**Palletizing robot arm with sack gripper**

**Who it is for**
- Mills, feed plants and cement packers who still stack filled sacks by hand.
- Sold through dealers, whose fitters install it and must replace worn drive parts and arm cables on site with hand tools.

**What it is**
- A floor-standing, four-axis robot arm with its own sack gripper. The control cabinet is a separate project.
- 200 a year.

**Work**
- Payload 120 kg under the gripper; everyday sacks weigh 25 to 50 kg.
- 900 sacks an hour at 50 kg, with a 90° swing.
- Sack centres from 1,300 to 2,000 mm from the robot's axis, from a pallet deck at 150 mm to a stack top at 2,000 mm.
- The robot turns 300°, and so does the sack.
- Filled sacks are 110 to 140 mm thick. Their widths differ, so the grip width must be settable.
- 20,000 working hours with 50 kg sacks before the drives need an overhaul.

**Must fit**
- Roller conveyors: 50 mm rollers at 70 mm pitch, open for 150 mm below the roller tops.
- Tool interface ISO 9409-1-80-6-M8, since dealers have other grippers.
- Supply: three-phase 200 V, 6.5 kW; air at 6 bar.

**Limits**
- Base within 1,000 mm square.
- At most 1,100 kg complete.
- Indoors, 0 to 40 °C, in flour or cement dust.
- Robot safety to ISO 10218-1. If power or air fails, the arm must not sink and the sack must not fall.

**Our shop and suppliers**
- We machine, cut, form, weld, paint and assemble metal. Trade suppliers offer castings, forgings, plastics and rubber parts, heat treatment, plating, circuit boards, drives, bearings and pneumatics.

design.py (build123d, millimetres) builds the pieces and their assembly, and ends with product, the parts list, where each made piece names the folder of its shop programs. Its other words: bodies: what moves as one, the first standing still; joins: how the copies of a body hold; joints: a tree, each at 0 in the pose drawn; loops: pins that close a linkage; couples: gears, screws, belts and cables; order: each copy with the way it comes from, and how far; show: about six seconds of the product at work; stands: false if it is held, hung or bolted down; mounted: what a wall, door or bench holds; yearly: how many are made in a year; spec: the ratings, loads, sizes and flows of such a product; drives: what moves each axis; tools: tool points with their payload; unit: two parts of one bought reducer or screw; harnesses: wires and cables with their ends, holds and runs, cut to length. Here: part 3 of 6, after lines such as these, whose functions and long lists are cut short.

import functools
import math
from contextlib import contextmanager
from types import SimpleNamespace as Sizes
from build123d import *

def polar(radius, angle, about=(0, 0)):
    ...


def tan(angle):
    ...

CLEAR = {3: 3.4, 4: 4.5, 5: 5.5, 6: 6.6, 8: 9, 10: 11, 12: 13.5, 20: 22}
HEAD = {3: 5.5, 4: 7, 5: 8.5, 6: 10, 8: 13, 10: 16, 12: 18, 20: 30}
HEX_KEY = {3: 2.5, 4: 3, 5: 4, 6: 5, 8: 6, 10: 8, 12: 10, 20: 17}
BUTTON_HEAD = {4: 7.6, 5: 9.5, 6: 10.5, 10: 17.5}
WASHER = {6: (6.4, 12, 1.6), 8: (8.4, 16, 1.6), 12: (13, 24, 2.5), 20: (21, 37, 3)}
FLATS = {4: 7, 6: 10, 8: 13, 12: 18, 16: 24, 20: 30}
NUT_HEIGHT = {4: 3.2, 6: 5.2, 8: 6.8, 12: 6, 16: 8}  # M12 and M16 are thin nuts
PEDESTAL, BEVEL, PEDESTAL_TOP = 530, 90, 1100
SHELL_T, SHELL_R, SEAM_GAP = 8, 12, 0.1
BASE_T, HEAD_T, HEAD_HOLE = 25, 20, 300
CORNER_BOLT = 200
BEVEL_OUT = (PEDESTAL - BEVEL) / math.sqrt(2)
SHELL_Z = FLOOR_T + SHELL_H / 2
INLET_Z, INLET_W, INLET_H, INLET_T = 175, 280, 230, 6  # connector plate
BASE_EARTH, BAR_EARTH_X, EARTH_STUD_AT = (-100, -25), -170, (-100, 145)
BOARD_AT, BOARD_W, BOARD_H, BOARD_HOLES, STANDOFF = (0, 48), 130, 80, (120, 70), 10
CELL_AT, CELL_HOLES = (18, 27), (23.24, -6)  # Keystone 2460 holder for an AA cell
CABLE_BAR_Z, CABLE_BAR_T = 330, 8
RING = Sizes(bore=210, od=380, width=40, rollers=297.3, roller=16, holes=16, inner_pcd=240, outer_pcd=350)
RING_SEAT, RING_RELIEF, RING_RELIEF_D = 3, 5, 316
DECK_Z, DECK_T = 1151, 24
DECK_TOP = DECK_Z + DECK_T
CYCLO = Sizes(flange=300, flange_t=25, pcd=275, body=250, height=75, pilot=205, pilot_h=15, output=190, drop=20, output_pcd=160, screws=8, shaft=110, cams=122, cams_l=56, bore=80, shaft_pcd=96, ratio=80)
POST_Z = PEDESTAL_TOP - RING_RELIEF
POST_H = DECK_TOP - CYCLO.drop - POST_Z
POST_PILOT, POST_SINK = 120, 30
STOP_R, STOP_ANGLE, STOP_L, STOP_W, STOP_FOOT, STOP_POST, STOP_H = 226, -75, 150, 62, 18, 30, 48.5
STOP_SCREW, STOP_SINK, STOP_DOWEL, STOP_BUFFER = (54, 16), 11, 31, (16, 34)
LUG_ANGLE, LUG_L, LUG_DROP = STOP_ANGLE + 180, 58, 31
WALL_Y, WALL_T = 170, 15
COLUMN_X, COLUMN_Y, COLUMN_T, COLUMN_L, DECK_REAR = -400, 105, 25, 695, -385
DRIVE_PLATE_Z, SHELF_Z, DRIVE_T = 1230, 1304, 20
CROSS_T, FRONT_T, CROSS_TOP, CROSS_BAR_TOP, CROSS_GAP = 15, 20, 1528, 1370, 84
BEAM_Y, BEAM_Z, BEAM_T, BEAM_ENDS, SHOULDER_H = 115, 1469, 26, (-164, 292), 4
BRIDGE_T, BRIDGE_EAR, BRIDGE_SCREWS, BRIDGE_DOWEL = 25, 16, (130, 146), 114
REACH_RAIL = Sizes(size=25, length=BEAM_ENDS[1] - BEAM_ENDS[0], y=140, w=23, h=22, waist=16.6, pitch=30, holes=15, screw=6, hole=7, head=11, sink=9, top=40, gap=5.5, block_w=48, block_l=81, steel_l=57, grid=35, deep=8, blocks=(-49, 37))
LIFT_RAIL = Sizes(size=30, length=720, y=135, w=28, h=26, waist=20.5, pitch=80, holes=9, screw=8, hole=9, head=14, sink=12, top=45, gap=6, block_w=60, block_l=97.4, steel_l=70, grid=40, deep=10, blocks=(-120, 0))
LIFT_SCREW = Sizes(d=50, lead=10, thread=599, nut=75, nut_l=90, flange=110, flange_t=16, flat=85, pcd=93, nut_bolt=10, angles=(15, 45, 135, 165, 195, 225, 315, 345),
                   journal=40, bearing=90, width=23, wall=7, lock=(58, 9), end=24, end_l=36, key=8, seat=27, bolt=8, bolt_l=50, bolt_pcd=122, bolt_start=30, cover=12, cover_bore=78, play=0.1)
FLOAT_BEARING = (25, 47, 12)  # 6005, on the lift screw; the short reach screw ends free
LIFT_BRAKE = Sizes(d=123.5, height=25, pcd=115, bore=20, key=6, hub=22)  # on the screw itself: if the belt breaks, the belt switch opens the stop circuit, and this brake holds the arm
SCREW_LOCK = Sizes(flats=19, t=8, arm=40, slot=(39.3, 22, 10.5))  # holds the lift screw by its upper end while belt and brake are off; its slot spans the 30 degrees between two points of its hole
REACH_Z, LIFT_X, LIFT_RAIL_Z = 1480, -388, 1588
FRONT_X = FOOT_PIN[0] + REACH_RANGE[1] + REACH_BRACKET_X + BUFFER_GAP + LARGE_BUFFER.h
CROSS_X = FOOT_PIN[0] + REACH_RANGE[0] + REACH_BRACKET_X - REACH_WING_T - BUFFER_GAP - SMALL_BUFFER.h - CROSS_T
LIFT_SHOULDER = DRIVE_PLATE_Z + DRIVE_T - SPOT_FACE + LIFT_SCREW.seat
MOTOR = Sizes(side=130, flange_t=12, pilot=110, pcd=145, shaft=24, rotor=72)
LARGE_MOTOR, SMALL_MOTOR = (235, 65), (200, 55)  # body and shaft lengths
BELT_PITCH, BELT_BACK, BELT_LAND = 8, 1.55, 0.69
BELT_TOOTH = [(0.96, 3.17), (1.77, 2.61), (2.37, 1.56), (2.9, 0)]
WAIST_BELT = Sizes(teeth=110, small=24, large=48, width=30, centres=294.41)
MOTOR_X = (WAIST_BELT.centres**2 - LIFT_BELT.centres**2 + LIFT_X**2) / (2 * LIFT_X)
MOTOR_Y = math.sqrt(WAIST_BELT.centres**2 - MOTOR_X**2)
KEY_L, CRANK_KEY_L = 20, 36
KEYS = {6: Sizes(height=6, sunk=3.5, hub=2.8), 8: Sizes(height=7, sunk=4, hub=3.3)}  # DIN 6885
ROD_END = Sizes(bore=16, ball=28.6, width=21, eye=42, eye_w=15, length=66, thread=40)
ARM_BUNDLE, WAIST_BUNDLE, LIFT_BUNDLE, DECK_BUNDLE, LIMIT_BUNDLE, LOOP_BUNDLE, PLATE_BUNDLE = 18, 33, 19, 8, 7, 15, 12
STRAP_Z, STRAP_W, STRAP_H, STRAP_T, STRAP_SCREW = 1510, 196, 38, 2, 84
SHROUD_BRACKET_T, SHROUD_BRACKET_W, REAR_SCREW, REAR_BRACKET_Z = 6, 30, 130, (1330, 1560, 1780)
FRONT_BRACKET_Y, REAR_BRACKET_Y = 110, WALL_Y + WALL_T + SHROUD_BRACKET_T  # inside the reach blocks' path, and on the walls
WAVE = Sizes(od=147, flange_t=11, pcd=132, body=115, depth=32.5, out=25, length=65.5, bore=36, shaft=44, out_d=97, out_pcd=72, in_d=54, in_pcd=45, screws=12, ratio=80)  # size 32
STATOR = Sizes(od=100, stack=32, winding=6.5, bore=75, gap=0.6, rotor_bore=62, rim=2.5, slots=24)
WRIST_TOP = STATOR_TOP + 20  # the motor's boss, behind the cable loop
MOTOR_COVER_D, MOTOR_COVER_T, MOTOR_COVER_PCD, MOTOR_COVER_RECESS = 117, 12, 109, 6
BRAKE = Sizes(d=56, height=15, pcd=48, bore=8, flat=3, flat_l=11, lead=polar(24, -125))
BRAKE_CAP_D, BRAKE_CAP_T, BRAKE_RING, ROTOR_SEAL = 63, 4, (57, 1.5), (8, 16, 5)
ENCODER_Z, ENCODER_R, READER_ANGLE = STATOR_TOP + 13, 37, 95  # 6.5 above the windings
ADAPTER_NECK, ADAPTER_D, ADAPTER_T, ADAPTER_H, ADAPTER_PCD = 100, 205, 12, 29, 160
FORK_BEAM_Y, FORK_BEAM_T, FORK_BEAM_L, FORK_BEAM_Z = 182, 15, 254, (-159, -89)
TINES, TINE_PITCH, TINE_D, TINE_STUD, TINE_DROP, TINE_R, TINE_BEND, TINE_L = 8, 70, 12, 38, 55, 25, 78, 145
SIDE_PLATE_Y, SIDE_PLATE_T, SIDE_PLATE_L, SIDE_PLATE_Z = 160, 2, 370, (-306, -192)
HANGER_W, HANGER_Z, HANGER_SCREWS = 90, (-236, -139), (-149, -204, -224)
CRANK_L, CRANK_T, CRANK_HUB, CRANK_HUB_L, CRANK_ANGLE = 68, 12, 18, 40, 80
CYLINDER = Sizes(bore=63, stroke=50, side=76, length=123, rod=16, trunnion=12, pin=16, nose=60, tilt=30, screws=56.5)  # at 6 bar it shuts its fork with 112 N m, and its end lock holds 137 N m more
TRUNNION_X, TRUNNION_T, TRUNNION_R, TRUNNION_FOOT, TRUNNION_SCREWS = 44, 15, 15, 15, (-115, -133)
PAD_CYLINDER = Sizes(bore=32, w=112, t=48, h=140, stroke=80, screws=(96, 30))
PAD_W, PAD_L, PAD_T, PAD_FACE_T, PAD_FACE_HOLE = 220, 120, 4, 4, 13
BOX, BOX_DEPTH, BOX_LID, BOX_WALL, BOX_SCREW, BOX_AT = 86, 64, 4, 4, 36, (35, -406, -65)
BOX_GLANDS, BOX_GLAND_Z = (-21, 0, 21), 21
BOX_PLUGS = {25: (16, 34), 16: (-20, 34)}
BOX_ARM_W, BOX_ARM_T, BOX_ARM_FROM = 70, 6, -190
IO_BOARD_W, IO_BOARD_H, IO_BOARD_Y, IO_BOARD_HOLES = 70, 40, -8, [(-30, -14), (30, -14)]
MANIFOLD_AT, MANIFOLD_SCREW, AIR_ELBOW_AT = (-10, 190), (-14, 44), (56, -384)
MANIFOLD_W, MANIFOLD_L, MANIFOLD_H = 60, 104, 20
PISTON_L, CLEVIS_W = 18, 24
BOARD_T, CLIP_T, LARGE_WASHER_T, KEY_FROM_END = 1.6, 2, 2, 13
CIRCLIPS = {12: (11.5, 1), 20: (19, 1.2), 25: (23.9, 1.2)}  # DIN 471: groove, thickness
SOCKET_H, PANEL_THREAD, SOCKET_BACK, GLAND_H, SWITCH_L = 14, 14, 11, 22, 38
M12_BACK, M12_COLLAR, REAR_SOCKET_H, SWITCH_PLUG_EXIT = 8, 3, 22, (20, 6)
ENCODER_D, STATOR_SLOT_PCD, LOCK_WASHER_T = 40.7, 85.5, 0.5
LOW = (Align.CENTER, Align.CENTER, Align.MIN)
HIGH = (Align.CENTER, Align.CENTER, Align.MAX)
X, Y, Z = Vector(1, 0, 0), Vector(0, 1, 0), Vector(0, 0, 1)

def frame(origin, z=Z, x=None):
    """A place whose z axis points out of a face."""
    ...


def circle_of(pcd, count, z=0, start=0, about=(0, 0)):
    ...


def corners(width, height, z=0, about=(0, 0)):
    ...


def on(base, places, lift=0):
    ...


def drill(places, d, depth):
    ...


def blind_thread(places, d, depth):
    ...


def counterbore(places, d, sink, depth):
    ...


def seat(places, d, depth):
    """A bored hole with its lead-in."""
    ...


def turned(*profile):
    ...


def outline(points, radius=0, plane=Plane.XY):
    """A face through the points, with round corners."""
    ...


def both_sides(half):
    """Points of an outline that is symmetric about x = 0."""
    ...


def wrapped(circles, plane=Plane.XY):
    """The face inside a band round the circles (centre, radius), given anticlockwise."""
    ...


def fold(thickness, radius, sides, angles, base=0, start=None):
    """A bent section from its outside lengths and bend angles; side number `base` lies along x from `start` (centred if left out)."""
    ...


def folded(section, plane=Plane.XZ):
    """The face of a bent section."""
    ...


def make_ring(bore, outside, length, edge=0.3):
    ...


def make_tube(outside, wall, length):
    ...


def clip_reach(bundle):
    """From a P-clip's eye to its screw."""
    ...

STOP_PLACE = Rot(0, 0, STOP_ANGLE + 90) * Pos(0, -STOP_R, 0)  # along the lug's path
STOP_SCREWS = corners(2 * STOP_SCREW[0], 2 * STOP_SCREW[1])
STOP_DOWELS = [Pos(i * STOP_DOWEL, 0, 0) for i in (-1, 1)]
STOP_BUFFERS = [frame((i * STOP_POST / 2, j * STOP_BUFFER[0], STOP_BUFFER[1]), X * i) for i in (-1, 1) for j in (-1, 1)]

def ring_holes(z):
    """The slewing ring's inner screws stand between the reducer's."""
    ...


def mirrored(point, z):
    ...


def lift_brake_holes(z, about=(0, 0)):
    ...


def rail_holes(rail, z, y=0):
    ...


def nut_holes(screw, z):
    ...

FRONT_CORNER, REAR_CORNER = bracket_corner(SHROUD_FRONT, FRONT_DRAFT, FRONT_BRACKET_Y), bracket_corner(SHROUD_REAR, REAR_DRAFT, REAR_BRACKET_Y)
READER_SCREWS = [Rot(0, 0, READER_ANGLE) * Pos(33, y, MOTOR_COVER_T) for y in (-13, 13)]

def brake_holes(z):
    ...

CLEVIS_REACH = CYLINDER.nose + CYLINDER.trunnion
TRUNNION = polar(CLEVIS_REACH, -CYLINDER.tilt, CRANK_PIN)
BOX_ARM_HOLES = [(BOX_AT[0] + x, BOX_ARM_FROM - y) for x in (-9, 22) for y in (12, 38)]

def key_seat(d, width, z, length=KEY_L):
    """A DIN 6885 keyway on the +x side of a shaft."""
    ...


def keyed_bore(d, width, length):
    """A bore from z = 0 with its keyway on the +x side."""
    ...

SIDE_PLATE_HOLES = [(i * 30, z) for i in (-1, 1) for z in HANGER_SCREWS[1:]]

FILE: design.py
def make_side_plate():
    low, high = SIDE_PLATE_Z
    with BuildPart() as plate:
        with BuildSketch():
            with Locations((0, (low + high) / 2)):
                RectangleRounded(SIDE_PLATE_L, high - low, 5)
            with Locations(*[(k * TINE_PITCH, low - 10) for k in range(-2, 3)]):  # scallops over the conveyor's rollers
                Circle(31, mode=Mode.SUBTRACT)
        extrude(amount=SIDE_PLATE_T)
        drill([Pos(*at, SIDE_PLATE_T) for at in SIDE_PLATE_HOLES], CLEAR[6], SIDE_PLATE_T)
    return plate.part


HANGER_T = FORK_BEAM_Y - SIDE_PLATE_Y - SIDE_PLATE_T


def make_side_plate_hanger():
    low, high = HANGER_Z
    with BuildPart() as hanger:
        with BuildSketch(), Locations((0, (low + high) / 2)):
            RectangleRounded(HANGER_W, high - low, 5)
        extrude(amount=HANGER_T)
        drill([Pos(i * 30, z, HANGER_T) for i in (-1, 1) for z in HANGER_SCREWS], 6, HANGER_T)
    return hanger.part


TRUNNION_BORE = (TRUNNION[0] - FORK_BEAM_Y - FORK_BEAM_T, TRUNNION[1])
TRUNNION_HOLES = [frame((TRUNNION_FOOT, z, TRUNNION_T / 2), X) for z in TRUNNION_SCREWS]


def make_trunnion_block():
    """Stands on the fork's beam, so that the cylinder goes with the fork when its width is set."""
    (y, z), low = [round(value) for value in TRUNNION_BORE], TRUNNION_SCREWS[1] - 8
    with BuildPart() as block:
        with BuildSketch() as section:
            add(outline([(0, low), (TRUNNION_FOOT, low), (TRUNNION_FOOT, z - TRUNNION_R), (y + TRUNNION_R, z - TRUNNION_R), (y + TRUNNION_R, z + TRUNNION_R), (0, z + TRUNNION_R)]))
            fillet([v for v in section.vertices() if v.X > 1 and v.Y > low + 1], 8)
        extrude(amount=TRUNNION_T)
        seat([Pos(*TRUNNION_BORE, TRUNNION_T)], CYLINDER.pin + 2, TRUNNION_T)
        drill(TRUNNION_HOLES, CLEAR[6], TRUNNION_FOOT)
    return block.part


def make_pad_layer(thickness, hole):
    with BuildPart() as pad:
        with BuildSketch():
            RectangleRounded(PAD_W, PAD_L, 25)
        extrude(amount=thickness)
        drill(corners(*PAD_CYLINDER.screws, thickness), hole, thickness)
    return pad.part


def make_press_pad():
    return make_pad_layer(PAD_T, CLEAR[6])


def make_pad_face():
    """Rubber, so that a sack doesn't slide out in a swing."""
    return make_pad_layer(PAD_FACE_T, PAD_FACE_HOLE)


BOX_ARM_FOLD = fold(BOX_ARM_T, 7, [BOX_ARM_FROM - BOX_AT[1], 50], [90], start=BOX_AT[1] - BOX_ARM_FROM)
BOX_ARM_PLACE = frame((BOX_AT[0], BOX_AT[1], BOX_ARM_T - ADAPTER_H), -Z, -Y)
BOX_PLACE = frame(BOX_AT, -Y)
BOX_FEET = [Pos(i * 22, 5, 0) * Rot(180, 0, 0) for i in (-1, 1)]


def make_box_arm():
    inward = BOX_ARM_PLACE.inverse()
    with BuildPart() as arm:
        extrude(folded(BOX_ARM_FOLD), BOX_ARM_W / 2, both=True)
        drill([inward * Pos(*at, BOX_ARM_T - ADAPTER_H) for at in BOX_ARM_HOLES], CLEAR[6], BOX_ARM_T)
        drill([inward * Pos(*AIR_ELBOW_AT, BOX_ARM_T - ADAPTER_H)], 6, BOX_ARM_T)
        drill([inward * BOX_PLACE * at * Pos(0, 0, BOX_ARM_T) for at in BOX_FEET], CLEAR[5], BOX_ARM_T)
    return arm.part


BOX_FLOOR = 6
BOX_GLAND_PLACES = [frame((x, BOX / 2, BOX_GLAND_Z), Y) for x in BOX_GLANDS]
BOX_PLUG_PLACES = {d: frame((BOX / 2, *at), X) for d, at in BOX_PLUGS.items()}


def make_junction_box():
    with BuildPart() as box:
        with BuildSketch():
            RectangleRounded(BOX, BOX, 5)
        extrude(amount=BOX_DEPTH)
        with BuildSketch(Plane.XY.offset(BOX_FLOOR)):
            inside = BOX / 2 - BOX_WALL
            add(outline(both_sides([(inside - 12, -inside), (inside, 12 - inside), (inside, inside - 12), (inside - 12, inside)]), 11))
        extrude(amount=BOX_DEPTH, mode=Mode.SUBTRACT)
        blind_thread(corners(2 * BOX_SCREW, 2 * BOX_SCREW, BOX_DEPTH), 4, 10)
        drill(BOX_FEET, 5, BOX_FLOOR)
        drill([Pos(x, y + IO_BOARD_Y, BOX_FLOOR) for x, y in IO_BOARD_HOLES], 3, BOX_FLOOR)
        drill(BOX_GLAND_PLACES, 12, BOX_WALL + 2)  # two glands M12 x 1.5, and the arm cable's socket M12 x 1
        for d, place in BOX_PLUG_PLACES.items():  # spare entries, pitch 1.5
            drill([place], d, BOX_WALL + 3)
    return box.part


def make_junction_box_lid():
    with BuildPart() as lid:
        with BuildSketch():
            RectangleRounded(BOX, BOX, 5)
        extrude(amount=BOX_LID)
        drill(corners(2 * BOX_SCREW, 2 * BOX_SCREW, BOX_LID), CLEAR[4], BOX_LID)
    return lid.part


# ---------------------------------------------------------------- circuit boards
def make_board(width, height, holes):
    with BuildPart() as board:
        Box(width, height, BOARD_T, align=LOW)
        drill(holes, 3.2, BOARD_T)
    return board.part


def make_encoder_board():
    with BuildPart() as board:
        add(make_board(BOARD_W, BOARD_H, corners(*BOARD_HOLES, BOARD_T)))
        drill([Pos(CELL_AT[0] + i * CELL_HOLES[0], CELL_AT[1] + i * CELL_HOLES[1], BOARD_T) for i in (-1, 1)], 2.6, BOARD_T)
    return board.part


def make_gripper_board():
    return make_board(IO_BOARD_W, IO_BOARD_H, [Pos(*at, BOARD_T) for at in IO_BOARD_HOLES])


# ---------------------------------------------------------------- standard parts
def hexagon(flats, z, height, mode=Mode.ADD):
    with BuildSketch(Plane.XY.offset(z)) as section:
        RegularPolygon(flats / 2, 6, major_radius=False)
    extrude(section.sketch, height, mode=mode)


def boss(places, d, height):
    with Locations(*places):
        Cylinder(d / 2, height, align=LOW)


def make_cap_screw(d, length):
    with BuildPart() as screw:
        turned((0, -length), (d / 2, -length, d / 10), (d / 2, 0), (HEAD[d] / 2, 0), (HEAD[d] / 2, d, d / 10), (0, d))
        hexagon(HEX_KEY[d], d, -d / 2, Mode.SUBTRACT)
    return screw.part


def make_button_screw(d, length):
    rim, top = BUTTON_HEAD[d] / 2, 0.55 * d
    with BuildPart() as screw:
        with BuildSketch(Plane.XZ):
            with BuildLine():
                shank = Polyline((0.4 * d, top), (0, top), (0, -length), (0.4 * d, -length), (d / 2, d / 10 - length), (d / 2, 0), (rim, 0), (rim, 0.08 * d))
                RadiusArc(shank @ 0, shank @ 1, d)
            make_face()
        revolve(axis=Axis.Z)
        hexagon(0.6 * d, top, -d / 3, Mode.SUBTRACT)
    return screw.part


def make_countersunk_screw(d, length):
    with BuildPart() as screw:
        turned((0, -length), (d / 2, -length, d / 10), (d / 2, -0.62 * d), (1.12 * d, 0), (0, 0))
        hexagon(round(0.63 * d), 0, -0.4 * d, Mode.SUBTRACT)
    return screw.part


def make_set_screw(d, length):
    with BuildPart() as screw:
        turned((0, -length), (d / 2, -length, d / 10), (d / 2, 0), (0, 0))
        hexagon(d / 2, 0, -d / 2, Mode.SUBTRACT)
    return screw.part


def make_hexagon_bolt(d, length):
    with BuildPart() as bolt:
        turned((0, -length), (d / 2, -length, 0.6), (d / 2, 0), (0, 0))
        hexagon(FLATS[d], 0, 0.625 * d)
    return bolt.part


def make_nut(d, flats=None, height=None):
    flats, height = flats or FLATS[d], height or NUT_HEIGHT[d]
    with BuildPart() as nut:
        turned((d / 2, 0), (0.59 * flats, 0, flats / 12), (0.59 * flats, height, flats / 12), (d / 2, height))
        hexagon(flats, 0, height, Mode.INTERSECT)
    return nut.part


def make_washer(d):
    bore, outside, thickness = WASHER[d]
    return make_tube(outside, (outside - bore) / 2, thickness)


def make_large_washer():
    return make_tube(22, 7.7, LARGE_WASHER_T)


def make_earth_screw():
    return make_cap_screw(4, 6)


def make_earth_lock_washer():  # DIN 6798 A 4.3
    with BuildPart() as washer:
        add(make_tube(8, 1.85, LOCK_WASHER_T))
        with PolarLocations(4, 11):
            Box(2, 0.4, LOCK_WASHER_T, align=LOW, mode=Mode.SUBTRACT)
    return washer.part


def make_dowel(d, length):
    with BuildPart() as dowel:
        turned((0, 0), (d / 2, 0, d / 10), (d / 2, length, d / 10), (0, length))
    return dowel.part


def make_hardened_dowel(d, length):
    return make_dowel(d + 0.012, length)  # m6


def make_key(width, length=KEY_L):
    """Lies on x = 0, along z."""
    with BuildPart() as key:
        with BuildSketch(Plane((0, 0, 0), x_dir=Z, z_dir=X)):
            SlotOverall(length, width)
        extrude(amount=KEYS[width].height)
    return key.part


def make_circlip(d):  # DIN 471
    groove, thickness = CIRCLIPS[d]
    with BuildPart() as clip:
        with BuildSketch():
            Circle(groove / 2 + d / 8)
            with Locations((groove / 2 + d / 12, 0)):
                Rectangle(d / 5, d / 2)
                Rectangle(d / 3, d / 6, mode=Mode.SUBTRACT)
            Circle(groove / 2, mode=Mode.SUBTRACT)
        extrude(amount=thickness)
    return clip.part


def circlip_end(d, z, way=1):
    """Points of a shaft's end, from its circlip groove at z outward."""
    groove, width = CIRCLIPS[d][0] / 2, way * (CIRCLIPS[d][1] + 0.1)
    return [(d / 2, z), (groove, z), (groove, z + width), (d / 2, z + width), (d / 2, z + 3.5 * way, 0.6), (0, z + 3.5 * way)]


def make_clevis_pin():
    with BuildPart() as pin:
        turned((0, -3), (8.5, -3, 0.5), (8.5, 0), (6, 0), *circlip_end(12, CLEVIS_W))
    return pin.part


def make_shaft_nut(screw):  # DIN 981
    outside, height = screw.lock
    with BuildPart() as nut:
        turned((screw.journal / 2, 0), (outside / 2, 0, 2.5), (outside / 2, height), (screw.journal / 2, height))
        with PolarLocations(outside / 2, 4):
            Box(4, 5, 2 * height, mode=Mode.SUBTRACT)
    return nut.part


def make_standoff():
    with BuildPart() as standoff:
        hexagon(5.5, 0, STANDOFF)
        Cylinder(1.5, 6, align=HIGH)
        drill([Pos(0, 0, STANDOFF)], 3, 6)
    return standoff.part


def make_buffer(size):
    with BuildPart() as buffer:
        turned((0, -size.stud_l), (size.stud / 2, -size.stud_l, 0.6), (size.stud / 2, 0), (size.d / 2, 0), (size.d / 2, size.h, 1.5), (0, size.h))
    return buffer.part


def make_earth_stud():
    """With its collar, two washers and the nut for the site's earth conductor."""
    with BuildPart() as stud:
        turned((0, -SHELL_T), (4, -SHELL_T, 0.6), (4, 5), (8, 5), (8, 8), (4, 8), (4, 22, 0.6), (0, 22))
        hexagon(17, 0, 5)
        hexagon(FLATS[8], 8, NUT_HEIGHT[8])
    return stud.part


# ---------------------------------------------------------------- bearings and seals
def ball_track(bore, outside):
    """Radii of the balls' circle and of a ball."""
    return (bore + outside) / 4, 0.14 * (outside - bore)


def make_inner_ring(bore, outside, width):
    track, ball = ball_track(bore, outside)
    with BuildPart() as ring:
        turned((bore / 2, 0, 0.3), (track - 0.6 * ball, 0), (track - 0.6 * ball, width), (bore / 2, width, 0.3))
        with Locations(*circle_of(2 * track, round(1.9 * track / ball), width / 2, 10)):
            Sphere(ball)
    return ring.part


def make_outer_ring(bore, outside, width):
    track, ball = ball_track(bore, outside)
    land, lip = track + 0.6 * ball, track - 0.6 * ball + 0.2
    with BuildPart() as ring:
        turned((outside / 2, 0, 0.4), (outside / 2, width, 0.4), (land, width), (land, width - 0.3), (lip, width - 0.3), (lip, width - 1.2), (land, width - 1.2),
               (land, 1.2), (lip, 1.2), (lip, 0.3), (land, 0.3), (land, 0))
        with Locations((0, 0, width / 2)):
            Torus(track, ball + 0.04, mode=Mode.SUBTRACT)
    return ring.part


def make_taper_cup(bearing):
    def track(z):
        return 0.04 + (z - bearing.apex) * tan(bearing.track), z

    with BuildPart() as cup:
        turned(track(0), (bearing.od / 2, 0, 0.8), (bearing.od / 2, bearing.cup), track(bearing.cup))
    return cup.part


def make_taper_cone(bearing):
    taper = bearing.track - bearing.lean
    low, high = 0.13 * bearing.width, 0.81 * bearing.width
    small, large = [(z - bearing.apex) * tan(bearing.lean - taper) + 0.1 for z in (low, high)]
    start = (low - bearing.apex) / polar(1, bearing.lean)[0]
    with BuildPart() as cone:
        turned((bearing.bore / 2, 0), (small + 0.8, 0), (small + 0.8, low), (small, low), (large, high), (large + 2, high), (large + 2, bearing.width - 0.5),
               (bearing.sleeve / 2 - 0.5, bearing.width - 0.5), (bearing.sleeve / 2 - 0.5, bearing.width), (bearing.bore / 2, bearing.width, 0.6))
        with Locations(*[Rot(0, 0, 360 * k / bearing.rollers) * Pos(0, 0, bearing.apex) * Rot(0, bearing.lean, 0) * Pos(0, 0, start) for k in range(bearing.rollers)]):
            Cone(start * tan(taper), (start + high - low) * tan(taper), high - low, align=LOW)
    return cone.part

def make_shaft_seal(pivot):
    lip, rim = pivot.sleeve / 2, pivot.od / 2
    with BuildPart() as seal:
        turned((lip, 1.5), (lip + 2.5, 1.5), (lip + 2.5, pivot.seal - 2), (rim - 2, pivot.seal - 2), (rim - 2, 0), (rim, 0, 0.6), (rim, pivot.seal), (lip + 1, pivot.seal), (lip, 3.5))
    return seal.part


def make_rotor_seal():
    lip, rim, width = ROTOR_SEAL[0] / 2 - 0.03, ROTOR_SEAL[1] / 2, ROTOR_SEAL[2]
    with BuildPart() as seal:
        turned((lip, 1), (lip + 1.5, 1), (lip + 1.5, width - 1.5), (rim - 1.2, width - 1.5), (rim - 1.2, 0), (rim, 0, 0.4), (rim, width), (lip + 0.6, width), (lip, 2.5))
    return seal.part


def make_o_ring(bore, cord):
    with BuildPart() as ring:
        Torus((bore + cord) / 2, cord / 2)
    return ring.part


RING_VEE = 0.7 * RING.roller
RING_SINK = 13


def make_slewing_outer_ring():
    track, middle = RING.rollers / 2 + 0.25, RING.width / 2
    with BuildPart() as ring:
        turned((track, 0), (RING.od / 2, 0, 1), (RING.od / 2, RING.width, 1), (track, RING.width), (track, middle + RING_VEE), (track + RING_VEE, middle), (track, middle - RING_VEE))
        counterbore(circle_of(RING.outer_pcd, RING.holes, RING.width), 12, RING_SINK, RING.width)
    return ring.part


def make_slewing_inner_ring():
    track, middle = RING.rollers / 2, RING.width / 2
    with BuildPart() as ring:
        turned((RING.bore / 2, 0, 1), (track - 0.25, 0), (track, middle - RING_VEE), (track + RING_VEE, middle), (track, middle + RING_VEE), (track - 0.25, RING.width), (RING.bore / 2, RING.width, 1))
        drill(ring_holes(RING.width), 12, RING.width)
    return ring.part


def make_rod_end():
    """The pin lies along z, the stud along x."""
    with BuildPart() as body:
        Cylinder(ROD_END.eye / 2, ROD_END.eye_w)
        fillet(body.edges().filter_by(GeomType.CIRCLE), 2)
        boss([frame(X * (ROD_END.eye / 2 - 4), X)], 16, ROD_END.length - ROD_END.eye / 2 + 4)
        Sphere(ROD_END.ball / 2 + 0.03, mode=Mode.SUBTRACT)
    return body.part


def make_rod_end_ball():
    with BuildPart() as ball:
        Sphere(ROD_END.ball / 2)
        Box(2 * ROD_END.ball, 2 * ROD_END.ball, ROD_END.width, mode=Mode.INTERSECT)
        Hole(ROD_END.bore / 2)
    return ball.part


def make_plain_bush(bore, length):
    return make_tube(bore + 2, 0.98, length)


# ---------------------------------------------------------------- drives
CYCLO_SEAT = CYCLO.height - 13
CYCLO_INPUT_TOP = CYCLO.height + 7
CYCLO_INPUT_HOLES = circle_of(CYCLO.shaft_pcd, 6, CYCLO_INPUT_TOP)


def make_waist_reducer_casing():
    bore = CYCLO.output / 2 + 0.3
    with BuildPart() as casing:
        turned((bore, -CYCLO.pilot_h), (CYCLO.pilot / 2 - 0.02, -CYCLO.pilot_h, 1), (CYCLO.pilot / 2 - 0.02, 0), (CYCLO.flange / 2, 0), (CYCLO.flange / 2, CYCLO.flange_t, 1),
               (CYCLO.body / 2, CYCLO.flange_t), (CYCLO.body / 2, CYCLO.height, 4), (bore, CYCLO.height))
        drill(circle_of(CYCLO.pcd, CYCLO.screws, CYCLO.flange_t), CLEAR[12], CYCLO.flange_t)
    return casing.part


def make_waist_reducer_output():
    bore, recess = CYCLO.shaft / 2 + 0.3, POST_PILOT / 2 + 0.02
    with BuildPart() as output:
        turned((recess, -CYCLO.drop), (CYCLO.output / 2, -CYCLO.drop, 1), (CYCLO.output / 2, CYCLO.height), (bore, CYCLO.height), (bore, 5 - CYCLO.drop), (recess, 5 - CYCLO.drop))
        drill([Pos(0, 0, CYCLO.cams_l + 0.04)], CYCLO.cams + 0.6, CYCLO.cams_l + 0.08)
        counterbore(circle_of(CYCLO.output_pcd, CYCLO.screws, CYCLO.height), 12, CYCLO.height - CYCLO_SEAT, CYCLO.height + CYCLO.drop)
    return output.part


def make_waist_reducer_input():
    with BuildPart() as shaft:
        turned((CYCLO.bore / 2, 6 - CYCLO.drop), (CYCLO.shaft / 2, 6 - CYCLO.drop), (CYCLO.shaft / 2, 0), (CYCLO.cams / 2, 0), (CYCLO.cams / 2, CYCLO.cams_l), (CYCLO.shaft / 2, CYCLO.cams_l),
               (CYCLO.shaft / 2, CYCLO_INPUT_TOP, 0.5), (CYCLO.bore / 2, CYCLO_INPUT_TOP, 0.5))
        drill(CYCLO_INPUT_HOLES, 5, 12)
    return shaft.part


def motor_sockets(body):
    """The mouths of a servo motor's power and encoder sockets: on the large one's end, on the small one's side."""
    if body == LARGE_MOTOR[0]:
        return [frame((x, 44, -body - SOCKET_H), -Z) for x in (-20, 20)]
    return [frame((x, MOTOR.side / 2 + SOCKET_H, z - body), Y) for x, z in ((0, 95), (0, 55))]


def make_motor_case(body, _shaft):
    with BuildPart() as case:
        with BuildSketch():
            RectangleRounded(MOTOR.side, MOTOR.side, 8)
        extrude(amount=-body)
        chamfer(case.faces().sort_by(Axis.Z)[0].edges(), 3)
        with BuildSketch(Plane.XY.offset(-MOTOR.flange_t)), GridLocations(MOTOR.side, MOTOR.side, 2, 2):
            RectangleRounded(46, 46, 9)
        extrude(amount=-body, mode=Mode.SUBTRACT)
        drill(circle_of(MOTOR.pcd, 4, start=45), CLEAR[8], MOTOR.flange_t)
        boss([Pos()], MOTOR.pilot, 5)
        for mouth, d in zip(motor_sockets(body), (23, 12)):
            boss([mouth * Pos(0, 0, -SOCKET_H)], d, SOCKET_H)
        drill([Pos(0, 0, 5)], MOTOR.shaft + 0.2, body - 40)
        drill([Pos(0, 0, -24)], MOTOR.rotor + 1.2, body - 108)
    return case.part


def pulley_width(belt):
    return belt.width + 6


def make_motor_rotor(body, shaft):
    with BuildPart() as rotor:
        turned((0, 50 - body), (MOTOR.shaft / 2, 50 - body), (MOTOR.shaft / 2, shaft, 1), (0, shaft))
        boss([Pos(0, 0, 85 - body)], MOTOR.rotor, body - 110)
        key_seat(MOTOR.shaft, 8, shaft - KEY_FROM_END)
    return rotor.part


def pitch_radius(teeth):
    return teeth * BELT_PITCH / (2 * math.pi)


TOOTH = [(-along, depth) for along, depth in reversed(BELT_TOOTH)] + BELT_TOOTH


def make_pulley(belt, teeth, bore, key=None, flanged=False):
    """Stands on z = 0, with a groove over its keyway and another over its set screw."""
    tip, width = pitch_radius(teeth) - BELT_LAND, pulley_width(belt)
    with BuildPart() as pulley:
        extrude(outline([polar(tip - 1.05 * depth, 360 / teeth * (k + 1.08 * along / BELT_PITCH)) for k in range(teeth) for along, depth in TOOTH]), width)
        if flanged:
            boss([Pos(), Pos(0, 0, width - 2)], 2 * tip + 7, 2)
        if key:
            keyed_bore(bore, key, width)
            drill([frame((0, tip, width / 2), Y)], 6, tip)
        else:
            boss([Pos(0, 0, -3)], bore - 0.04, 3)
            Hole(bore / 2 - 2.5)
            counterbore(circle_of(CYCLO.shaft_pcd, 6, width), 5, 5.5, width)
    return pulley.part


def belt_lean(belt):
    return math.degrees(math.asin((pitch_radius(belt.large) - pitch_radius(belt.small)) / belt.centres))


def belt_span(belt):
    return polar(belt.centres, belt_lean(belt))[0]


def make_belt(belt):
    """Round the small pulley at the origin and the large one on +x."""
    small, large, lean, span = pitch_radius(belt.small), pitch_radius(belt.large), belt_lean(belt), belt_span(belt)
    wrap, far = large * math.radians(180 + 2 * lean), (belt.centres, 0)

    def point(along, out):
        if along < span:
            return polar(along, lean, polar(small + out, 90 + lean))
        if along < span + wrap:
            return polar(large + out, 90 + lean - math.degrees((along - span) / large), far)
        if along < 2 * span + wrap:
            return polar(along - span - wrap, 180 - lean, polar(large + out, -90 - lean, far))
        return polar(small + out, -90 - lean - math.degrees((along - 2 * span - wrap) / small))

    with BuildPart() as loop:
        with BuildSketch(Plane.XY.offset(3)):
            add(wrapped([((0, 0), small + BELT_BACK), (far, large + BELT_BACK)]))
            add(outline([point((k + 0.5) * BELT_PITCH + along, -BELT_LAND - depth) for k in range(belt.teeth) for along, depth in TOOTH]), mode=Mode.SUBTRACT)
        extrude(amount=belt.width)
    return loop.part


def screw_end(screw):
    return -2 * screw.width - screw.lock[1] - 2 - screw.end_l


BRAKE_SHOULDER = DECK_TOP - LIFT_SHOULDER


def make_ball_screw(screw):
    end, step = screw_end(screw), screw_end(screw) + screw.end_l
    stub = [*reversed(circlip_end(LIFT_BRAKE.bore, BRAKE_SHOULDER - LIFT_BRAKE.hub, -1)), (LIFT_BRAKE.bore / 2, BRAKE_SHOULDER), (screw.end / 2, BRAKE_SHOULDER, 0.5)]
    tight, groove = FLOAT_BEARING[0] / 2 + 0.007, screw.thread + FLOAT_BEARING[2]  # k6
    journal = [(screw.d / 2, screw.thread, (screw.d - 30) / 2), (tight, screw.thread), (tight, groove), *circlip_end(FLOAT_BEARING[0], groove)[1:]]
    driven, far = (stub, journal) if screw is LIFT_SCREW else ([(0, end), (screw.end / 2, end, 1)], [(screw.d / 2, screw.thread, 1), (0, screw.thread)])
    with BuildPart() as spindle:
        turned(*driven, (screw.end / 2, step), (screw.journal / 2, step, 0.8), (screw.journal / 2, 0), (screw.d / 2, 0, 0.5), *far)
        key_seat(screw.end, screw.key, end + KEY_FROM_END)
        if screw is LIFT_SCREW:
            key_seat(LIFT_BRAKE.bore, LIFT_BRAKE.key, BRAKE_SHOULDER - LIFT_BRAKE.hub / 2)
            hexagon(SCREW_LOCK.flats, groove, screw.thread + BRIDGE_T + SCREW_LOCK.t + 2 - groove)  # for the screw lock
    return spindle.part


LIFT_BRAKE_SOCKET = Rot(0, 0, 6) * frame((0, LIFT_BRAKE.d / 2, LIFT_BRAKE.height - 7), Y)
LIFT_BRAKE_SEAT = LIFT_BRAKE.height - 6


def make_lift_brake():
    rim = LIFT_BRAKE.d / 2
    with BuildPart() as body:
        turned((31, 0), (rim, 0), (rim, 2), (31, 2))
        turned((22, 6), (rim, 6), (rim, LIFT_BRAKE.height - 1, 1), (22, LIFT_BRAKE.height - 1))
        boss(lift_brake_holes(0), 8, 6)
        counterbore(lift_brake_holes(LIFT_BRAKE.height), 5, LIFT_BRAKE.height - LIFT_BRAKE_SEAT, LIFT_BRAKE.height)
    return body.part


def make_lift_brake_disc():
    with BuildPart() as disc:
        turned((0, 0), (18, 0), (18, 2.1), (52, 2.1), (52, 5.9), (18, 5.9), (18, LIFT_BRAKE.hub, 0.5), (0, LIFT_BRAKE.hub))
        keyed_bore(LIFT_BRAKE.bore, LIFT_BRAKE.key, LIFT_BRAKE.hub)
    return disc.part


def make_ball_nut(screw):
    with BuildPart() as nut:
        turned((screw.d / 2, screw.flange_t - screw.nut_l), (screw.nut / 2 - 0.01, screw.flange_t - screw.nut_l, 1), (screw.nut / 2 - 0.01, 0), (screw.flange / 2, 0),
               (screw.flange / 2, screw.flange_t, 0.5), (screw.d / 2, screw.flange_t))
        Box(2 * screw.flange, screw.flat, 2 * screw.nut_l, mode=Mode.INTERSECT)
        drill(nut_holes(screw, screw.flange_t), CLEAR[screw.nut_bolt], screw.flange_t)
    return nut.part


def rail_section(rail, play=0):
    wide, waist = rail.w / 2 + play, rail.waist / 2 + play
    return outline(both_sides([(wide, 0), (wide, 0.3 * rail.h), (waist, 0.45 * rail.h), (waist, 0.6 * rail.h), (wide, 0.75 * rail.h), (wide, rail.h - 2), (wide - 2, rail.h + play)]), plane=Plane.YZ)


def make_rail(rail):
    with BuildPart() as bar:
        extrude(rail_section(rail), rail.length / 2, both=True)
        drill(rail_holes(rail, rail.h), rail.head, rail.sink)
        drill(rail_holes(rail, rail.h), rail.hole, rail.h)
    return bar.part


def make_guide_block(rail):
    with BuildPart() as block:
        with Locations((0, 0, rail.gap)):
            Box(rail.steel_l, rail.block_w, rail.top - rail.gap, align=LOW)
            Box(rail.block_l, rail.block_w - 2, rail.top - rail.gap - 1, align=LOW)  # end caps and wipers
        extrude(rail_section(rail, 0.05), rail.block_l, both=True, mode=Mode.SUBTRACT)
        drill(corners(rail.grid, rail.grid, rail.top), rail.screw, rail.deep)
    return block.part


WAVE_LOW = WAVE.out + 1 - WAVE.length
WAVE_OUTPUT_HOLES = circle_of(WAVE.out_pcd, WAVE.screws, WAVE.out, 15)
WAVE_INPUT_HOLES = [at * Rot(180, 0, 0) for at in circle_of(WAVE.in_pcd, 6, WAVE_LOW)]


def make_wrist_reducer_housing():
    bore, well, body = WAVE.shaft / 2 + 0.45, WAVE.out_d / 2 + 0.45, WAVE.body / 2 - 0.01
    with BuildPart() as case:
        turned((bore, -WAVE.depth), (body, -WAVE.depth, 0.8), (body, 0), (WAVE.od / 2, 0), (WAVE.od / 2, WAVE.flange_t), (body, WAVE.flange_t), (body, WAVE.out - 1, 0.8),
               (well, WAVE.out - 1), (well, 2), (bore, 2))
        drill(circle_of(WAVE.pcd, WAVE.screws, WAVE.flange_t, 15), CLEAR[5], WAVE.flange_t)
    return case.part


def make_wrist_reducer_output():
    bore = WAVE.shaft / 2 + 0.45
    with BuildPart() as output:
        turned((bore, 2.3), (WAVE.out_d / 2, 2.3), (WAVE.out_d / 2, WAVE.out, 0.3), (bore, WAVE.out))
        drill(WAVE_OUTPUT_HOLES, 5, 7.5)
    return output.part


def make_wrist_reducer_input():
    with BuildPart() as shaft:
        turned((WAVE.bore / 2, WAVE_LOW), (WAVE.in_d / 2, WAVE_LOW, 0.3), (WAVE.in_d / 2, -WAVE.depth - 0.4), (WAVE.shaft / 2, -WAVE.depth - 0.4), (WAVE.shaft / 2, WAVE.out + 1, 0.5), (WAVE.bore / 2, WAVE.out + 1))
        drill(WAVE_INPUT_HOLES, 4, 6)
    return shaft.part


def make_wrist_stator():
    with BuildPart() as stack:
        turned((STATOR.bore / 2, 0), (STATOR.od / 2 - 0.02, 0, 0.3), (STATOR.od / 2 - 0.02, STATOR.stack), (STATOR.bore / 2, STATOR.stack))
        drill(circle_of(STATOR_SLOT_PCD, STATOR.slots, STATOR.stack), 7, STATOR.stack)
    return stack.part


def make_wrist_windings():
    inner, outer = STATOR.bore / 2 + 0.5, STATOR.od / 2 - STATOR.rim
    with BuildPart() as windings:
        boss(circle_of(STATOR_SLOT_PCD, STATOR.slots), 6.9, STATOR.stack)
        for root, end in ((0, -STATOR.winding), (STATOR.stack, STATOR.stack + STATOR.winding)):
            turned((inner, root), (outer, root), (outer, end, 1.5), (inner, end, 1.5))
    return windings.part


def make_wrist_rotor():
    with BuildPart() as rotor:
        turned((STATOR.rotor_bore / 2, -2, 0.5), (STATOR.bore / 2 - STATOR.gap, -2), (STATOR.bore / 2 - STATOR.gap, STATOR.stack + 2), (STATOR.rotor_bore / 2, STATOR.stack + 2))
    return rotor.part


def make_wrist_encoder_ring():
    return make_ring(15, ENCODER_D, 10)


READER_H, READER_W = WRIST_TOP + MOTOR_COVER_RECESS - ENCODER_Z, 35
READER_HOLES = [Pos(0, 0, READER_H - MOTOR_COVER_T) * Rot(0, 0, -READER_ANGLE) * at for at in READER_SCREWS]


def make_wrist_encoder_reader():
    face = ENCODER_D / 2 + 0.3
    with BuildPart() as reader:
        extrude(outline([(face, -READER_W / 2), (ENCODER_R, -READER_W / 2), (ENCODER_R, READER_W / 2), (face, READER_W / 2)], 1.5), READER_H)
        drill(READER_HOLES, 3, 8)
    return reader.part


def make_wrist_brake():
    """Coil and armature below the disc, its own friction plate above."""
    rim = BRAKE.d / 2
    with BuildPart() as body:
        turned((7.5, 0), (rim, 0), (rim, 10), (7.5, 10))
        turned((7.5, 13), (rim, 13), (rim, BRAKE.height, 0.6), (7.5, BRAKE.height))
        boss(brake_holes(0), 5.5, BRAKE.height)
        drill(brake_holes(BRAKE.height), 3.2, BRAKE.height)
    return body.part


def make_wrist_brake_disc():
    with BuildPart() as disc:
        turned((BRAKE.bore / 2, 4), (7, 4), (7, 10.15), (20, 10.15), (20, 12.85), (BRAKE.bore / 2, 12.85))
        with Locations((BRAKE.flat + 0.03, 0, 4)):
            Box(2, 6, 8.85, align=(Align.MIN, Align.CENTER, Align.MIN))
    return disc.part


# ---------------------------------------------------------------- pneumatics and electrics
CYLINDER_PORTS = [frame((-CYLINDER.side / 2 - 14, y, 0), -X) for y in (30, CYLINDER.length - CYLINDER.trunnion - 9)]
REED_LEAD = frame((CYLINDER.side / 2 + 6, 68, 0), X)


def make_fork_cylinder():
    """Its trunnions lie along x, its rod comes out toward -y."""
    with BuildPart() as barrel:
        with Locations((0, -CYLINDER.trunnion, 0)):
            Box(CYLINDER.side, CYLINDER.length, CYLINDER.side, align=(Align.CENTER, Align.MIN, Align.CENTER))
        fillet(barrel.edges().filter_by(Axis.Y), 9)
        Box(2 * TRUNNION_X - 1, 2 * CYLINDER.trunnion, CYLINDER.side)
        boss([frame((-TRUNNION_X - TRUNNION_T, 0, 0), X)], CYLINDER.pin, 2 * (TRUNNION_X + TRUNNION_T))
        boss([port * Pos(0, 0, -17) for port in CYLINDER_PORTS], 12, 17)
        boss([frame((CYLINDER.side / 2, CYLINDER.length - CYLINDER.trunnion - 14, 0), X)], 22, 12)  # end lock
        with Locations(REED_LEAD):
            Box(24, 8, 10, align=HIGH)
        drill([frame((0, CYLINDER.length - CYLINDER.trunnion, 0), Y) * at for at in corners(CYLINDER.screws, CYLINDER.screws)], 11, 4)
        drill([frame((0, -CYLINDER.trunnion, 0), -Y)], CYLINDER.rod + 0.1, 30)
        drill([frame((0, CYLINDER.trunnion, 0), -Y)], CYLINDER.bore, CYLINDER.stroke + PISTON_L)
    return barrel.part


def make_fork_piston_rod():
    """With its clevis; drawn in the cylinder's place, drawn in."""
    pin, piston = -CLEVIS_REACH, CYLINDER.trunnion + CYLINDER.stroke
    with BuildPart() as rod:
        with Locations((0, pin + 20, 0)):
            Box(CLEVIS_W, 68, CLEVIS_W)
        chamfer(rod.edges().filter_by(Axis.X), 5)
        with Locations((0, pin, 0)):
            Box(CRANK_T + 1, 84, CLEVIS_W, mode=Mode.SUBTRACT)
        drill([frame((CLEVIS_W / 2, pin, 0), X)], 12, CLEVIS_W)
        boss([frame((0, pin + 40, 0), Y)], CYLINDER.rod, piston - pin - 40)
        boss([frame((0, piston, 0), Y)], CYLINDER.bore - 0.1, PISTON_L)
    return rod.part


PAD_BODY_H = PAD_CYLINDER.h - 16
PAD_RODS = {14: [Pos()], 16: [Pos(-36, 0, 0), Pos(36, 0, 0)]}
PAD_PORTS = [frame((-PAD_CYLINDER.w / 2 - 14, y, -PAD_BODY_H / 2), -X) for y in (-15, 15)]
PAD_HOLES = [at * Rot(180, 0, 0) for at in corners(*PAD_CYLINDER.screws, -PAD_CYLINDER.h)]


def make_pad_cylinder():
    with BuildPart() as body:
        Box(PAD_CYLINDER.w, PAD_CYLINDER.t, PAD_BODY_H, align=HIGH)
        chamfer(body.edges().filter_by(Axis.Z), 3)
        boss([port * Pos(0, 0, -14) for port in PAD_PORTS], 12, 14)
        drill(corners(*PAD_CYLINDER.screws), 6, 14)
        for d, places in PAD_RODS.items():
            drill([at * Pos(0, 0, -3) for at in places], d + 0.1, PAD_BODY_H)
        drill([Pos(0, 0, -3)], PAD_CYLINDER.bore, PAD_CYLINDER.stroke + 10)
    return body.part


def make_pad_piston():
    with BuildPart() as piston:
        with Locations((0, 0, -PAD_CYLINDER.h)):
            Box(PAD_CYLINDER.w - 2, PAD_CYLINDER.t - 4, 10, align=LOW)
        for d, places in PAD_RODS.items():
            boss([at * Pos(0, 0, -PAD_CYLINDER.h) for at in places], d, PAD_CYLINDER.h - 3)
        boss([Pos(0, 0, -13)], PAD_CYLINDER.bore - 0.1, 10)
        drill(PAD_HOLES, 6, 10)
    return piston.part


VALVE_Y = (-24, 0, 24)
VALVE_PORTS = [frame((-MANIFOLD_W / 2 - 10, y + offset, MANIFOLD_H / 2), -X) for y in VALVE_Y for offset in (-6, 6)]
MANIFOLD_INLET, MANIFOLD_LEAD = [frame((MANIFOLD_W / 2 + 10, y, MANIFOLD_H / 2), X) for y in (5, -20)]


def make_valve_manifold():
    with BuildPart() as manifold:
        Box(MANIFOLD_W, MANIFOLD_L, MANIFOLD_H, align=LOW)
        with Locations(*[(12, y, MANIFOLD_H) for y in VALVE_Y]):
            Box(MANIFOLD_W + 20, 18, 26, align=LOW)
            with Locations((MANIFOLD_W / 2, 0, 0)):
                Box(26, 21, 34, align=LOW)
        boss([port * Pos(0, 0, -10) for port in VALVE_PORTS + [MANIFOLD_LEAD]], 11, 10)
        boss([MANIFOLD_INLET * Pos(0, 0, -10)], 14, 10)
        drill(mirrored(MANIFOLD_SCREW, MANIFOLD_H), CLEAR[6], MANIFOLD_H)
    return manifold.part


ELBOW_PORTS = [Pos(0, 0, 36), frame((0, 24, 12), Y)]


def make_air_elbow():
    with BuildPart() as elbow:
        Cylinder(3, BOX_ARM_T, align=HIGH)
        Box(17, 17, 21, align=LOW)
        boss([port * Pos(0, 0, -20) for port in ELBOW_PORTS], 14, 20)
    return elbow.part


def make_air_inlet():
    """A bulkhead union: its collar lies on z = 0, its thread points to -z."""
    with BuildPart() as union:
        turned((0, -PANEL_THREAD), (8, -PANEL_THREAD, 0.8), (8, 0), (6.5, 0), (6.5, 22, 0.8), (4, 22), (4, 8), (0, 8))
        hexagon(19, 0, 4)
    return union.part


def make_panel_socket(flats):
    """M23, fitted from behind, so that it comes out with its harness; its collar lies under z = 0."""
    with BuildPart() as socket:
        turned((0, -SOCKET_BACK), (12.5, -SOCKET_BACK, 0.8), (12.5, PANEL_THREAD, 0.8), (11.5, PANEL_THREAD), (11.5, 30, 0.8), (9, 30), (9, 16), (0, 16))
        hexagon(flats, 0, -4)
    return socket.part


def make_small_socket(height):
    """M12; its collar lies on z = 0."""
    with BuildPart() as socket:
        turned((0, -M12_BACK), (6, -M12_BACK, 0.5), (6, height, 0.5), (4.5, height), (4.5, height - 9), (0, height - 9))
        hexagon(16, 0, M12_COLLAR)
    return socket.part


def make_blanking_plug(d):
    with BuildPart() as plug:
        turned((0, -6), (d / 2, -6, 0.6), (d / 2, 0), (d / 2 + 2.5, 0), (d / 2 + 2.5, 4, 1), (0, 4))
        hexagon(8, 4, -3, Mode.SUBTRACT)
    return plug.part


def make_cable_gland(bore=7.2):
    with BuildPart() as gland:
        turned((0, -8), (6, -8), (6, 5.5), (8.4, 5.5), (8.4, 17), (6, GLAND_H), (0, GLAND_H))
        hexagon(15, 0, 3.5)
        Hole(bore / 2)
    return gland.part


def make_small_cable_gland():
    return make_cable_gland(5)


def make_limit_switch():
    with BuildPart() as switch:
        turned((0, 0), (6, 0, 0.5), (6, SWITCH_L - 7), (4, SWITCH_L - 7), (4, SWITCH_L), (0, SWITCH_L))
    return switch.part


def make_switch_plug():
    """Moulded onto its lead, which leaves along x; the switch ends on z = 0."""
    reach, height = SWITCH_PLUG_EXIT
    with BuildPart() as plug:
        turned((0, 0), (4, 0), (4, -6), (5, -6), (5, height + 5, 1), (0, height + 5))
        with Locations(frame((0, 0, height), X)):
            Cylinder(3.5, reach, align=LOW)
    return plug.part


def clip_screw(bundle):
    return 6 if bundle > LOOP_BUNDLE else 4


def make_cable_clip(bundle):
    """A P-clip about its screw; the eye lies on -x, along y."""
    reach, eye = clip_reach(bundle), bundle / 2 + CLIP_T
    with BuildPart() as clip:
        with BuildSketch(Plane.XZ):
            with Locations((-reach, 0)):
                Rectangle(reach + 7, CLIP_T, align=(Align.MIN, Align.MIN))
            with Locations((-reach, eye)):
                Circle(eye)
                Circle(bundle / 2, mode=Mode.SUBTRACT)
        extrude(amount=7.5, both=True)
        drill([Pos(0, 0, CLIP_T)], clip_screw(bundle) + 0.4, CLIP_T)
    return clip.part


# ================================================================ layout: where each copy stands, in the order of assembly
PLACES, BODIES, JOINS, ORDER, FASTENERS = {}, {"base": []}, [], [], {}
OPEN_GROUPS = [ORDER]
STANDARDS = {"Cap screw": "ISO4762", "Button screw": "ISO7380", "Countersunk screw": "ISO10642", "Set screw": "ISO4026", "Hexagon bolt": "ISO4017"}
FLIP = Rot(180, 0, 0)
SIDES = (-1, 1)
LOCKED = "thread lock"


def numbers(vector):
    return [round(value, 4) + 0 for value in vector]


def axis_of(at, direction=Z):
    return (at * Pos(direction)).position - at.position


def copy_of(name, body, at):
    PLACES.setdefault(name, []).append(at)
    BODIES.setdefault(body, []).append(f"{name}-{len(PLACES[name])}")
    return BODIES[body][-1]


def step(copies, way, travel=0):
    """`way` is where the copies come from: a direction, a list of moves outward, or a word."""
    if not OPEN_GROUPS[-1]:
        how = {}
    elif isinstance(way, str):
        how = {"in_place": way}
    elif isinstance(way, list):
        how = {"path": [numbers(move) for move in way]}
    else:
        how = {"from": numbers(way), "travel": travel}
    OPEN_GROUPS[-1].append({"put": list(copies), **how})


def put(name, body, places, way=1, travel=60):
    """Copies of one piece; a `way` of 1 or -1 is along each copy's own z axis."""
    copies = [copy_of(name, body, at) for at in places]
    if not isinstance(way, int):
        step(copies, way, travel)
        return copies
    ways = [tuple(numbers(axis_of(at) * way)) for at in places]
    for each in dict.fromkeys(ways):
        step([copy for copy, other in zip(copies, ways) if other == each], Vector(each), travel)
    return copies


def put_unit(parts, way, travel=60):
    """The parts (name, body, place) of one bought unit."""
    copies = [copy_of(*part) for part in parts]
    step(copies, way, travel)
    return copies


@contextmanager
def group(name, way=Z, travel=300):
    OPEN_GROUPS.append([])
    yield
    steps = OPEN_GROUPS.pop()
    step(["@" + name], way, travel)
    OPEN_GROUPS[-1].insert(-1, {"group": name, "steps": steps})


def join(kind, firsts, seconds):
    """Each of the firsts with its partner, or with the one second."""
    JOINS.extend([first, seconds[k * len(seconds) // len(firsts)], kind] for k, first in enumerate(firsts))


def screws(d, length, body, places, kind="Cap screw", way=1, travel=0, lock=None):
    lock = lock or LOCKED * (d == 6 and length <= 16)
    name = f"{kind} M{d}x{length}" + f", {lock}" * bool(lock)
    FASTENERS[name] = {"bought": f"{STANDARDS[kind]} M{d}x{length}", **({"finish": "zinc steel"} if kind == "Button screw" else {})}
    return put(name, body, places, way, travel or length + 2)


def screws_singly(d, length, body, places, travel, **how):
    for at in places:
        screws(d, length, body, [at], travel=travel, **how)


def nuts(d, body, places, travel=20, way=1):
    name = f"Nut M{d}, {LOCKED}"
    FASTENERS[name] = {"bought": f"{'ISO4035' if d > 10 else 'ISO4032'} M{d}"}
    return put(name, body, places, way, travel)


def washers(d, body, places):
    """Gives the places on top of the washers."""
    FASTENERS[f"Washer M{d}"] = {"bought": f"ISO7089 M{d}"}
    put(f"Washer M{d}", body, places, travel=16)
    return on(Pos(), places, WASHER[d][2])


def dowels(d, length, body, places, way=1):
    FASTENERS[f"Dowel {d}x{length}"] = {"bought": f"ISO2338 {d}x{length}"}
    return put(f"Dowel {d}x{length}", body, places, way, length + 5)


def hard_dowels(d, length, body, places, way=1):
    return put(f"Hardened dowel {d}x{length}", body, places, way, length + 5)


def key(width, d, body, at, length=KEY_L):
    return put(f"Key {width}" + f"x{length}" * (length != KEY_L), body, [at * Pos(d / 2 - KEYS[width].sunk, 0, 0)], axis_of(at, X), 8)


def ball_bearing(size, inner, outer, at, way, travel=40):
    return put_unit([(f"Bearing {size} inner ring", inner, at), (f"Bearing {size} outer ring", outer, at)], way, travel)


def earth_screw(body, at):
    put("Earth lock washer", body, [at], travel=10)
    return put("Earth screw", body, [at * Pos(0, 0, LOCK_WASHER_T)], travel=12)[0]


CLIPS = {}


def cable_clip(label, bundle, body, at, length=10):
    eye = at * Pos(-clip_reach(bundle), 0, bundle / 2 + CLIP_T)
    CLIPS[label] = {"by": put(f"Cable clip {bundle}", body, [at], travel=10)[0], "at": numbers(eye.position), "along": numbers(axis_of(at, Y))}
    screws(clip_screw(bundle), length, body, [at * Pos(0, 0, CLIP_T)], "Button screw")


def in_plane(angle):
    x, z = polar(1, angle)
    return Vector(x, 0, z)


def across(side, y, point=(0, 0), angle=0):
    """A place at `point` of the arm's plane, `y` out toward one side (-1: the right), which its z axis faces."""
    return frame((point[0], side * y, point[1]), Y * side, in_plane(angle))


def pair(y, point, angle=0):
    return [across(side, y, point, angle) for side in SIDES]


# ---------------------------------------------------------------- pedestal (MAG fillet welds)
CABLE_BAR = frame((0, -WAIST_BUNDLE / 2 - CLIP_T - CABLE_BAR_T, CABLE_BAR_Z), Y)
floor = put("Floor plate", "base", [Pos()])
shells = [put(f"{name} pedestal shell", "base", [Rot(0, 0, angle) * frame((-BEVEL_OUT, 0, SHELL_Z), X, Y)], -1)[0] for name, angle in (("Rear", -45), ("Front", 135))]
join("weld", shells[:1], shells[1:])
join("weld", shells, floor)
join("weld", shells, put("Cable bar", "base", [CABLE_BAR], Z, 800))
cable_clip("pedestal", WAIST_BUNDLE, "base", CABLE_BAR * Pos(clip_reach(WAIST_BUNDLE), 0, CABLE_BAR_T))
BAR_EARTH_AT = CABLE_BAR * Pos(BAR_EARTH_X, 0, CABLE_BAR_T)
bar_earth = earth_screw("base", BAR_EARTH_AT)
join("weld", shells, put("Head plate", "base", [Pos(0, 0, PEDESTAL_TOP - BASE_T - HEAD_T)]))


def fit_board(name, body, at, holes):
    put("Standoff", body, on(at, holes, -STANDOFF), travel=10)
    put(name, body, [at])
    screws(3, 6, body, on(at, holes, BOARD_T))


INLET = frame((-PEDESTAL / 2, 0, INLET_Z), -X, -Y)
put("Earth stud", "base", [INLET * Pos(*EARTH_STUD_AT, 0)], travel=15)

# ---------------------------------------------------------------- waist
RING_Z = PEDESTAL_TOP - RING_SEAT
STOP = STOP_PLACE * Pos(0, 0, PEDESTAL_TOP)
base_plate = put("Base plate", "base", [Pos(0, 0, PEDESTAL_TOP - BASE_T)])
screws(20, 50, "base", washers(20, "base", corners(2 * CORNER_BOLT, 2 * CORNER_BOLT, PEDESTAL_TOP)), "Hexagon bolt")
waist_post = put("Waist post", "base", [Pos(0, 0, POST_Z)])
screws(12, 45, "base", circle_of(CYCLO.output_pcd, CYCLO.screws, POST_Z + POST_H - POST_SINK, 22.5))
put_unit([("Slewing outer ring", "base", Pos(0, 0, RING_Z)), ("Slewing inner ring", "turret", Pos(0, 0, RING_Z))], Z, 80)
screws(12, 45, "base", circle_of(RING.outer_pcd, RING.holes, RING_Z + RING.width - RING_SINK))
join("press", hard_dowels(16, 40, "base", on(STOP, STOP_DOWELS, STOP_FOOT - 41)), base_plate)
put("Stop block", "base", [STOP])
screws(12, 30, "base", on(STOP, STOP_SCREWS, STOP_FOOT - STOP_SINK))
put("Buffer", "base", on(STOP, STOP_BUFFERS), travel=15)
put("Ring spacer", "turret", [Pos(0, 0, RING_Z + RING.width)])

CROSS = frame((CROSS_X, 0, 0), X, Y)
FRONT = frame((FRONT_X + FRONT_T, 0, 0), -X, -Y)
BEAMS = [Pos(sum(BEAM_ENDS) / 2, side * REACH_RAIL.y, BEAM_Z) for side in SIDES]
COLUMNS = [frame((COLUMN_X, side * LIFT_RAIL.y, LIFT_RAIL_Z), X, Z) for side in SIDES]
with group("turning frame", Z, 80):  # MAG fillet welds
    deck = put("Deck", "turret", [Pos(0, 0, DECK_Z)])
    walls = put("Side wall", "turret", [across(-1, WALL_Y)], Z)
    drive_plate = put("Drive plate", "turret", [Pos(0, 0, DRIVE_PLATE_Z)], Y, 120)
    cross_plate = put("Cross plate", "turret", [CROSS], Y)
    front_plate = put("Front plate", "turret", [FRONT], Y)
    walls += put("Side wall", "turret", [across(-1, -WALL_Y - WALL_T)], Y)
    shelf = put("Motor shelf", "turret", [Pos(0, 0, SHELF_Z)], Y, 160)
    for plate in (deck, drive_plate, cross_plate, front_plate):
        join("weld", walls, plate)
    join("weld", shelf, walls[1:])
    join("weld", put("Stop lug", "turret", [Pos(0, 0, DECK_Z - LUG_DROP) * Rot(0, 0, LUG_ANGLE)]), deck)
    beams = put("Rail beam", "turret", [BEAMS[0] * Rot(0, 0, 180), BEAMS[1]], Z, 480)
    join("weld", beams, walls)
    join("weld", beams, front_plate)
    join("weld", beams, cross_plate)
    columns = [put(f"{name} rail column", "turret", [at], -X)[0] for name, at in zip(("Right", "Left"), COLUMNS)]
    join("weld", columns, walls)
    join("weld", columns, drive_plate)
    join("weld", put("Front bracket", "turret", [frame((FRONT_CORNER, side * FRONT_BRACKET_Y, STRAP_Z), Y * -side, X) for side in SIDES], X), front_plate)
    join("weld", put("Rear bracket", "turret", [frame((REAR_CORNER, side * REAR_BRACKET_Y, z), Y * -side, -X) for side in SIDES for z in REAR_BRACKET_Z], -X), walls)
screws(12, 55, "turret", ring_holes(DECK_TOP - 13), way=[Z * 75, X * 500])


def belt_drive(belt, motor, driven, axis):
    """Places of a belt and of its two pulleys, turned so that the teeth mesh."""
    at = frame(motor, axis, Vector(driven) - Vector(motor))
    top = 90 + belt_lean(belt)
    return at, at * Rot(0, 0, top + 180 / belt.small), at * Pos(belt.centres, 0, 0) * Rot(0, 0, top + (belt_span(belt) / BELT_PITCH - 0.5) % 1 * 360 / belt.large)


def fit_pulley(name, belt, body, at, bore, way, travel=40):
    with group(body + " pulley", way, travel):
        pulley = put(name, body, [at])
        screws(6, 8, body, [at * frame((0, bore / 2 + 8, pulley_width(belt) / 2), Y)], "Set screw", travel=60)
    return pulley[0]


def fit_motor(size, lengths, body, at, belt, pulley, plate, way):
    """A servo motor with its pulley, on its slots."""
    rotor = frame(at.position, axis_of(at), axis_of(pulley, X))
    with group(body + " motor", way):
        motor = put_unit([(f"{size} servo motor", "turret", at), (f"{size} motor rotor", body, rotor)], Z)
        key(8, MOTOR.shaft, body, rotor * Pos(0, 0, lengths[1] - KEY_FROM_END))
        fit_pulley(f"{size} motor pulley", belt, body, pulley, MOTOR.shaft, axis_of(at))
    holes = on(at, circle_of(MOTOR.pcd, 4, start=45))
    screws_singly(8, plate + 25, "turret", [hole * Pos(0, 0, -MOTOR.flange_t) * FLIP for hole in holes], 160)
    nuts(8, "turret", washers(8, "turret", on(Pos(), holes, plate)), 16)
    return motor


REDUCER = Pos(0, 0, DECK_TOP)
WAIST_MOTOR = frame((MOTOR_X, MOTOR_Y, SHELF_Z + DRIVE_T), -Z, -X)

belt_at, small_at, large_at = belt_drive(WAIST_BELT, (MOTOR_X, MOTOR_Y, DECK_TOP + CYCLO_INPUT_TOP), (0, 0, DECK_TOP + CYCLO_INPUT_TOP), Z)
put_unit([("Waist reducer casing", "turret", REDUCER), ("Waist reducer output", "base", REDUCER), ("Waist reducer input", "waist input", large_at * Pos(0, 0, -CYCLO_INPUT_TOP))], [Z * 25, X * 500])
for at in on(REDUCER, circle_of(CYCLO.pcd, CYCLO.screws, CYCLO.flange_t)):
    screws(12, 45, "turret", [at], way=[Z * 50, X * -20, Z * 800] if at.position.X < CROSS_X else 1, travel=60)
screws(12, 100, "base", on(REDUCER, circle_of(CYCLO.output_pcd, CYCLO.screws, CYCLO_SEAT)))
put("Waist pulley", "waist input", [large_at], [Z * 5, X * 400])
screws(5, 40, "waist input", on(large_at, circle_of(CYCLO.shaft_pcd, 6, pulley_width(WAIST_BELT) - 5.5)), lock=LOCKED)
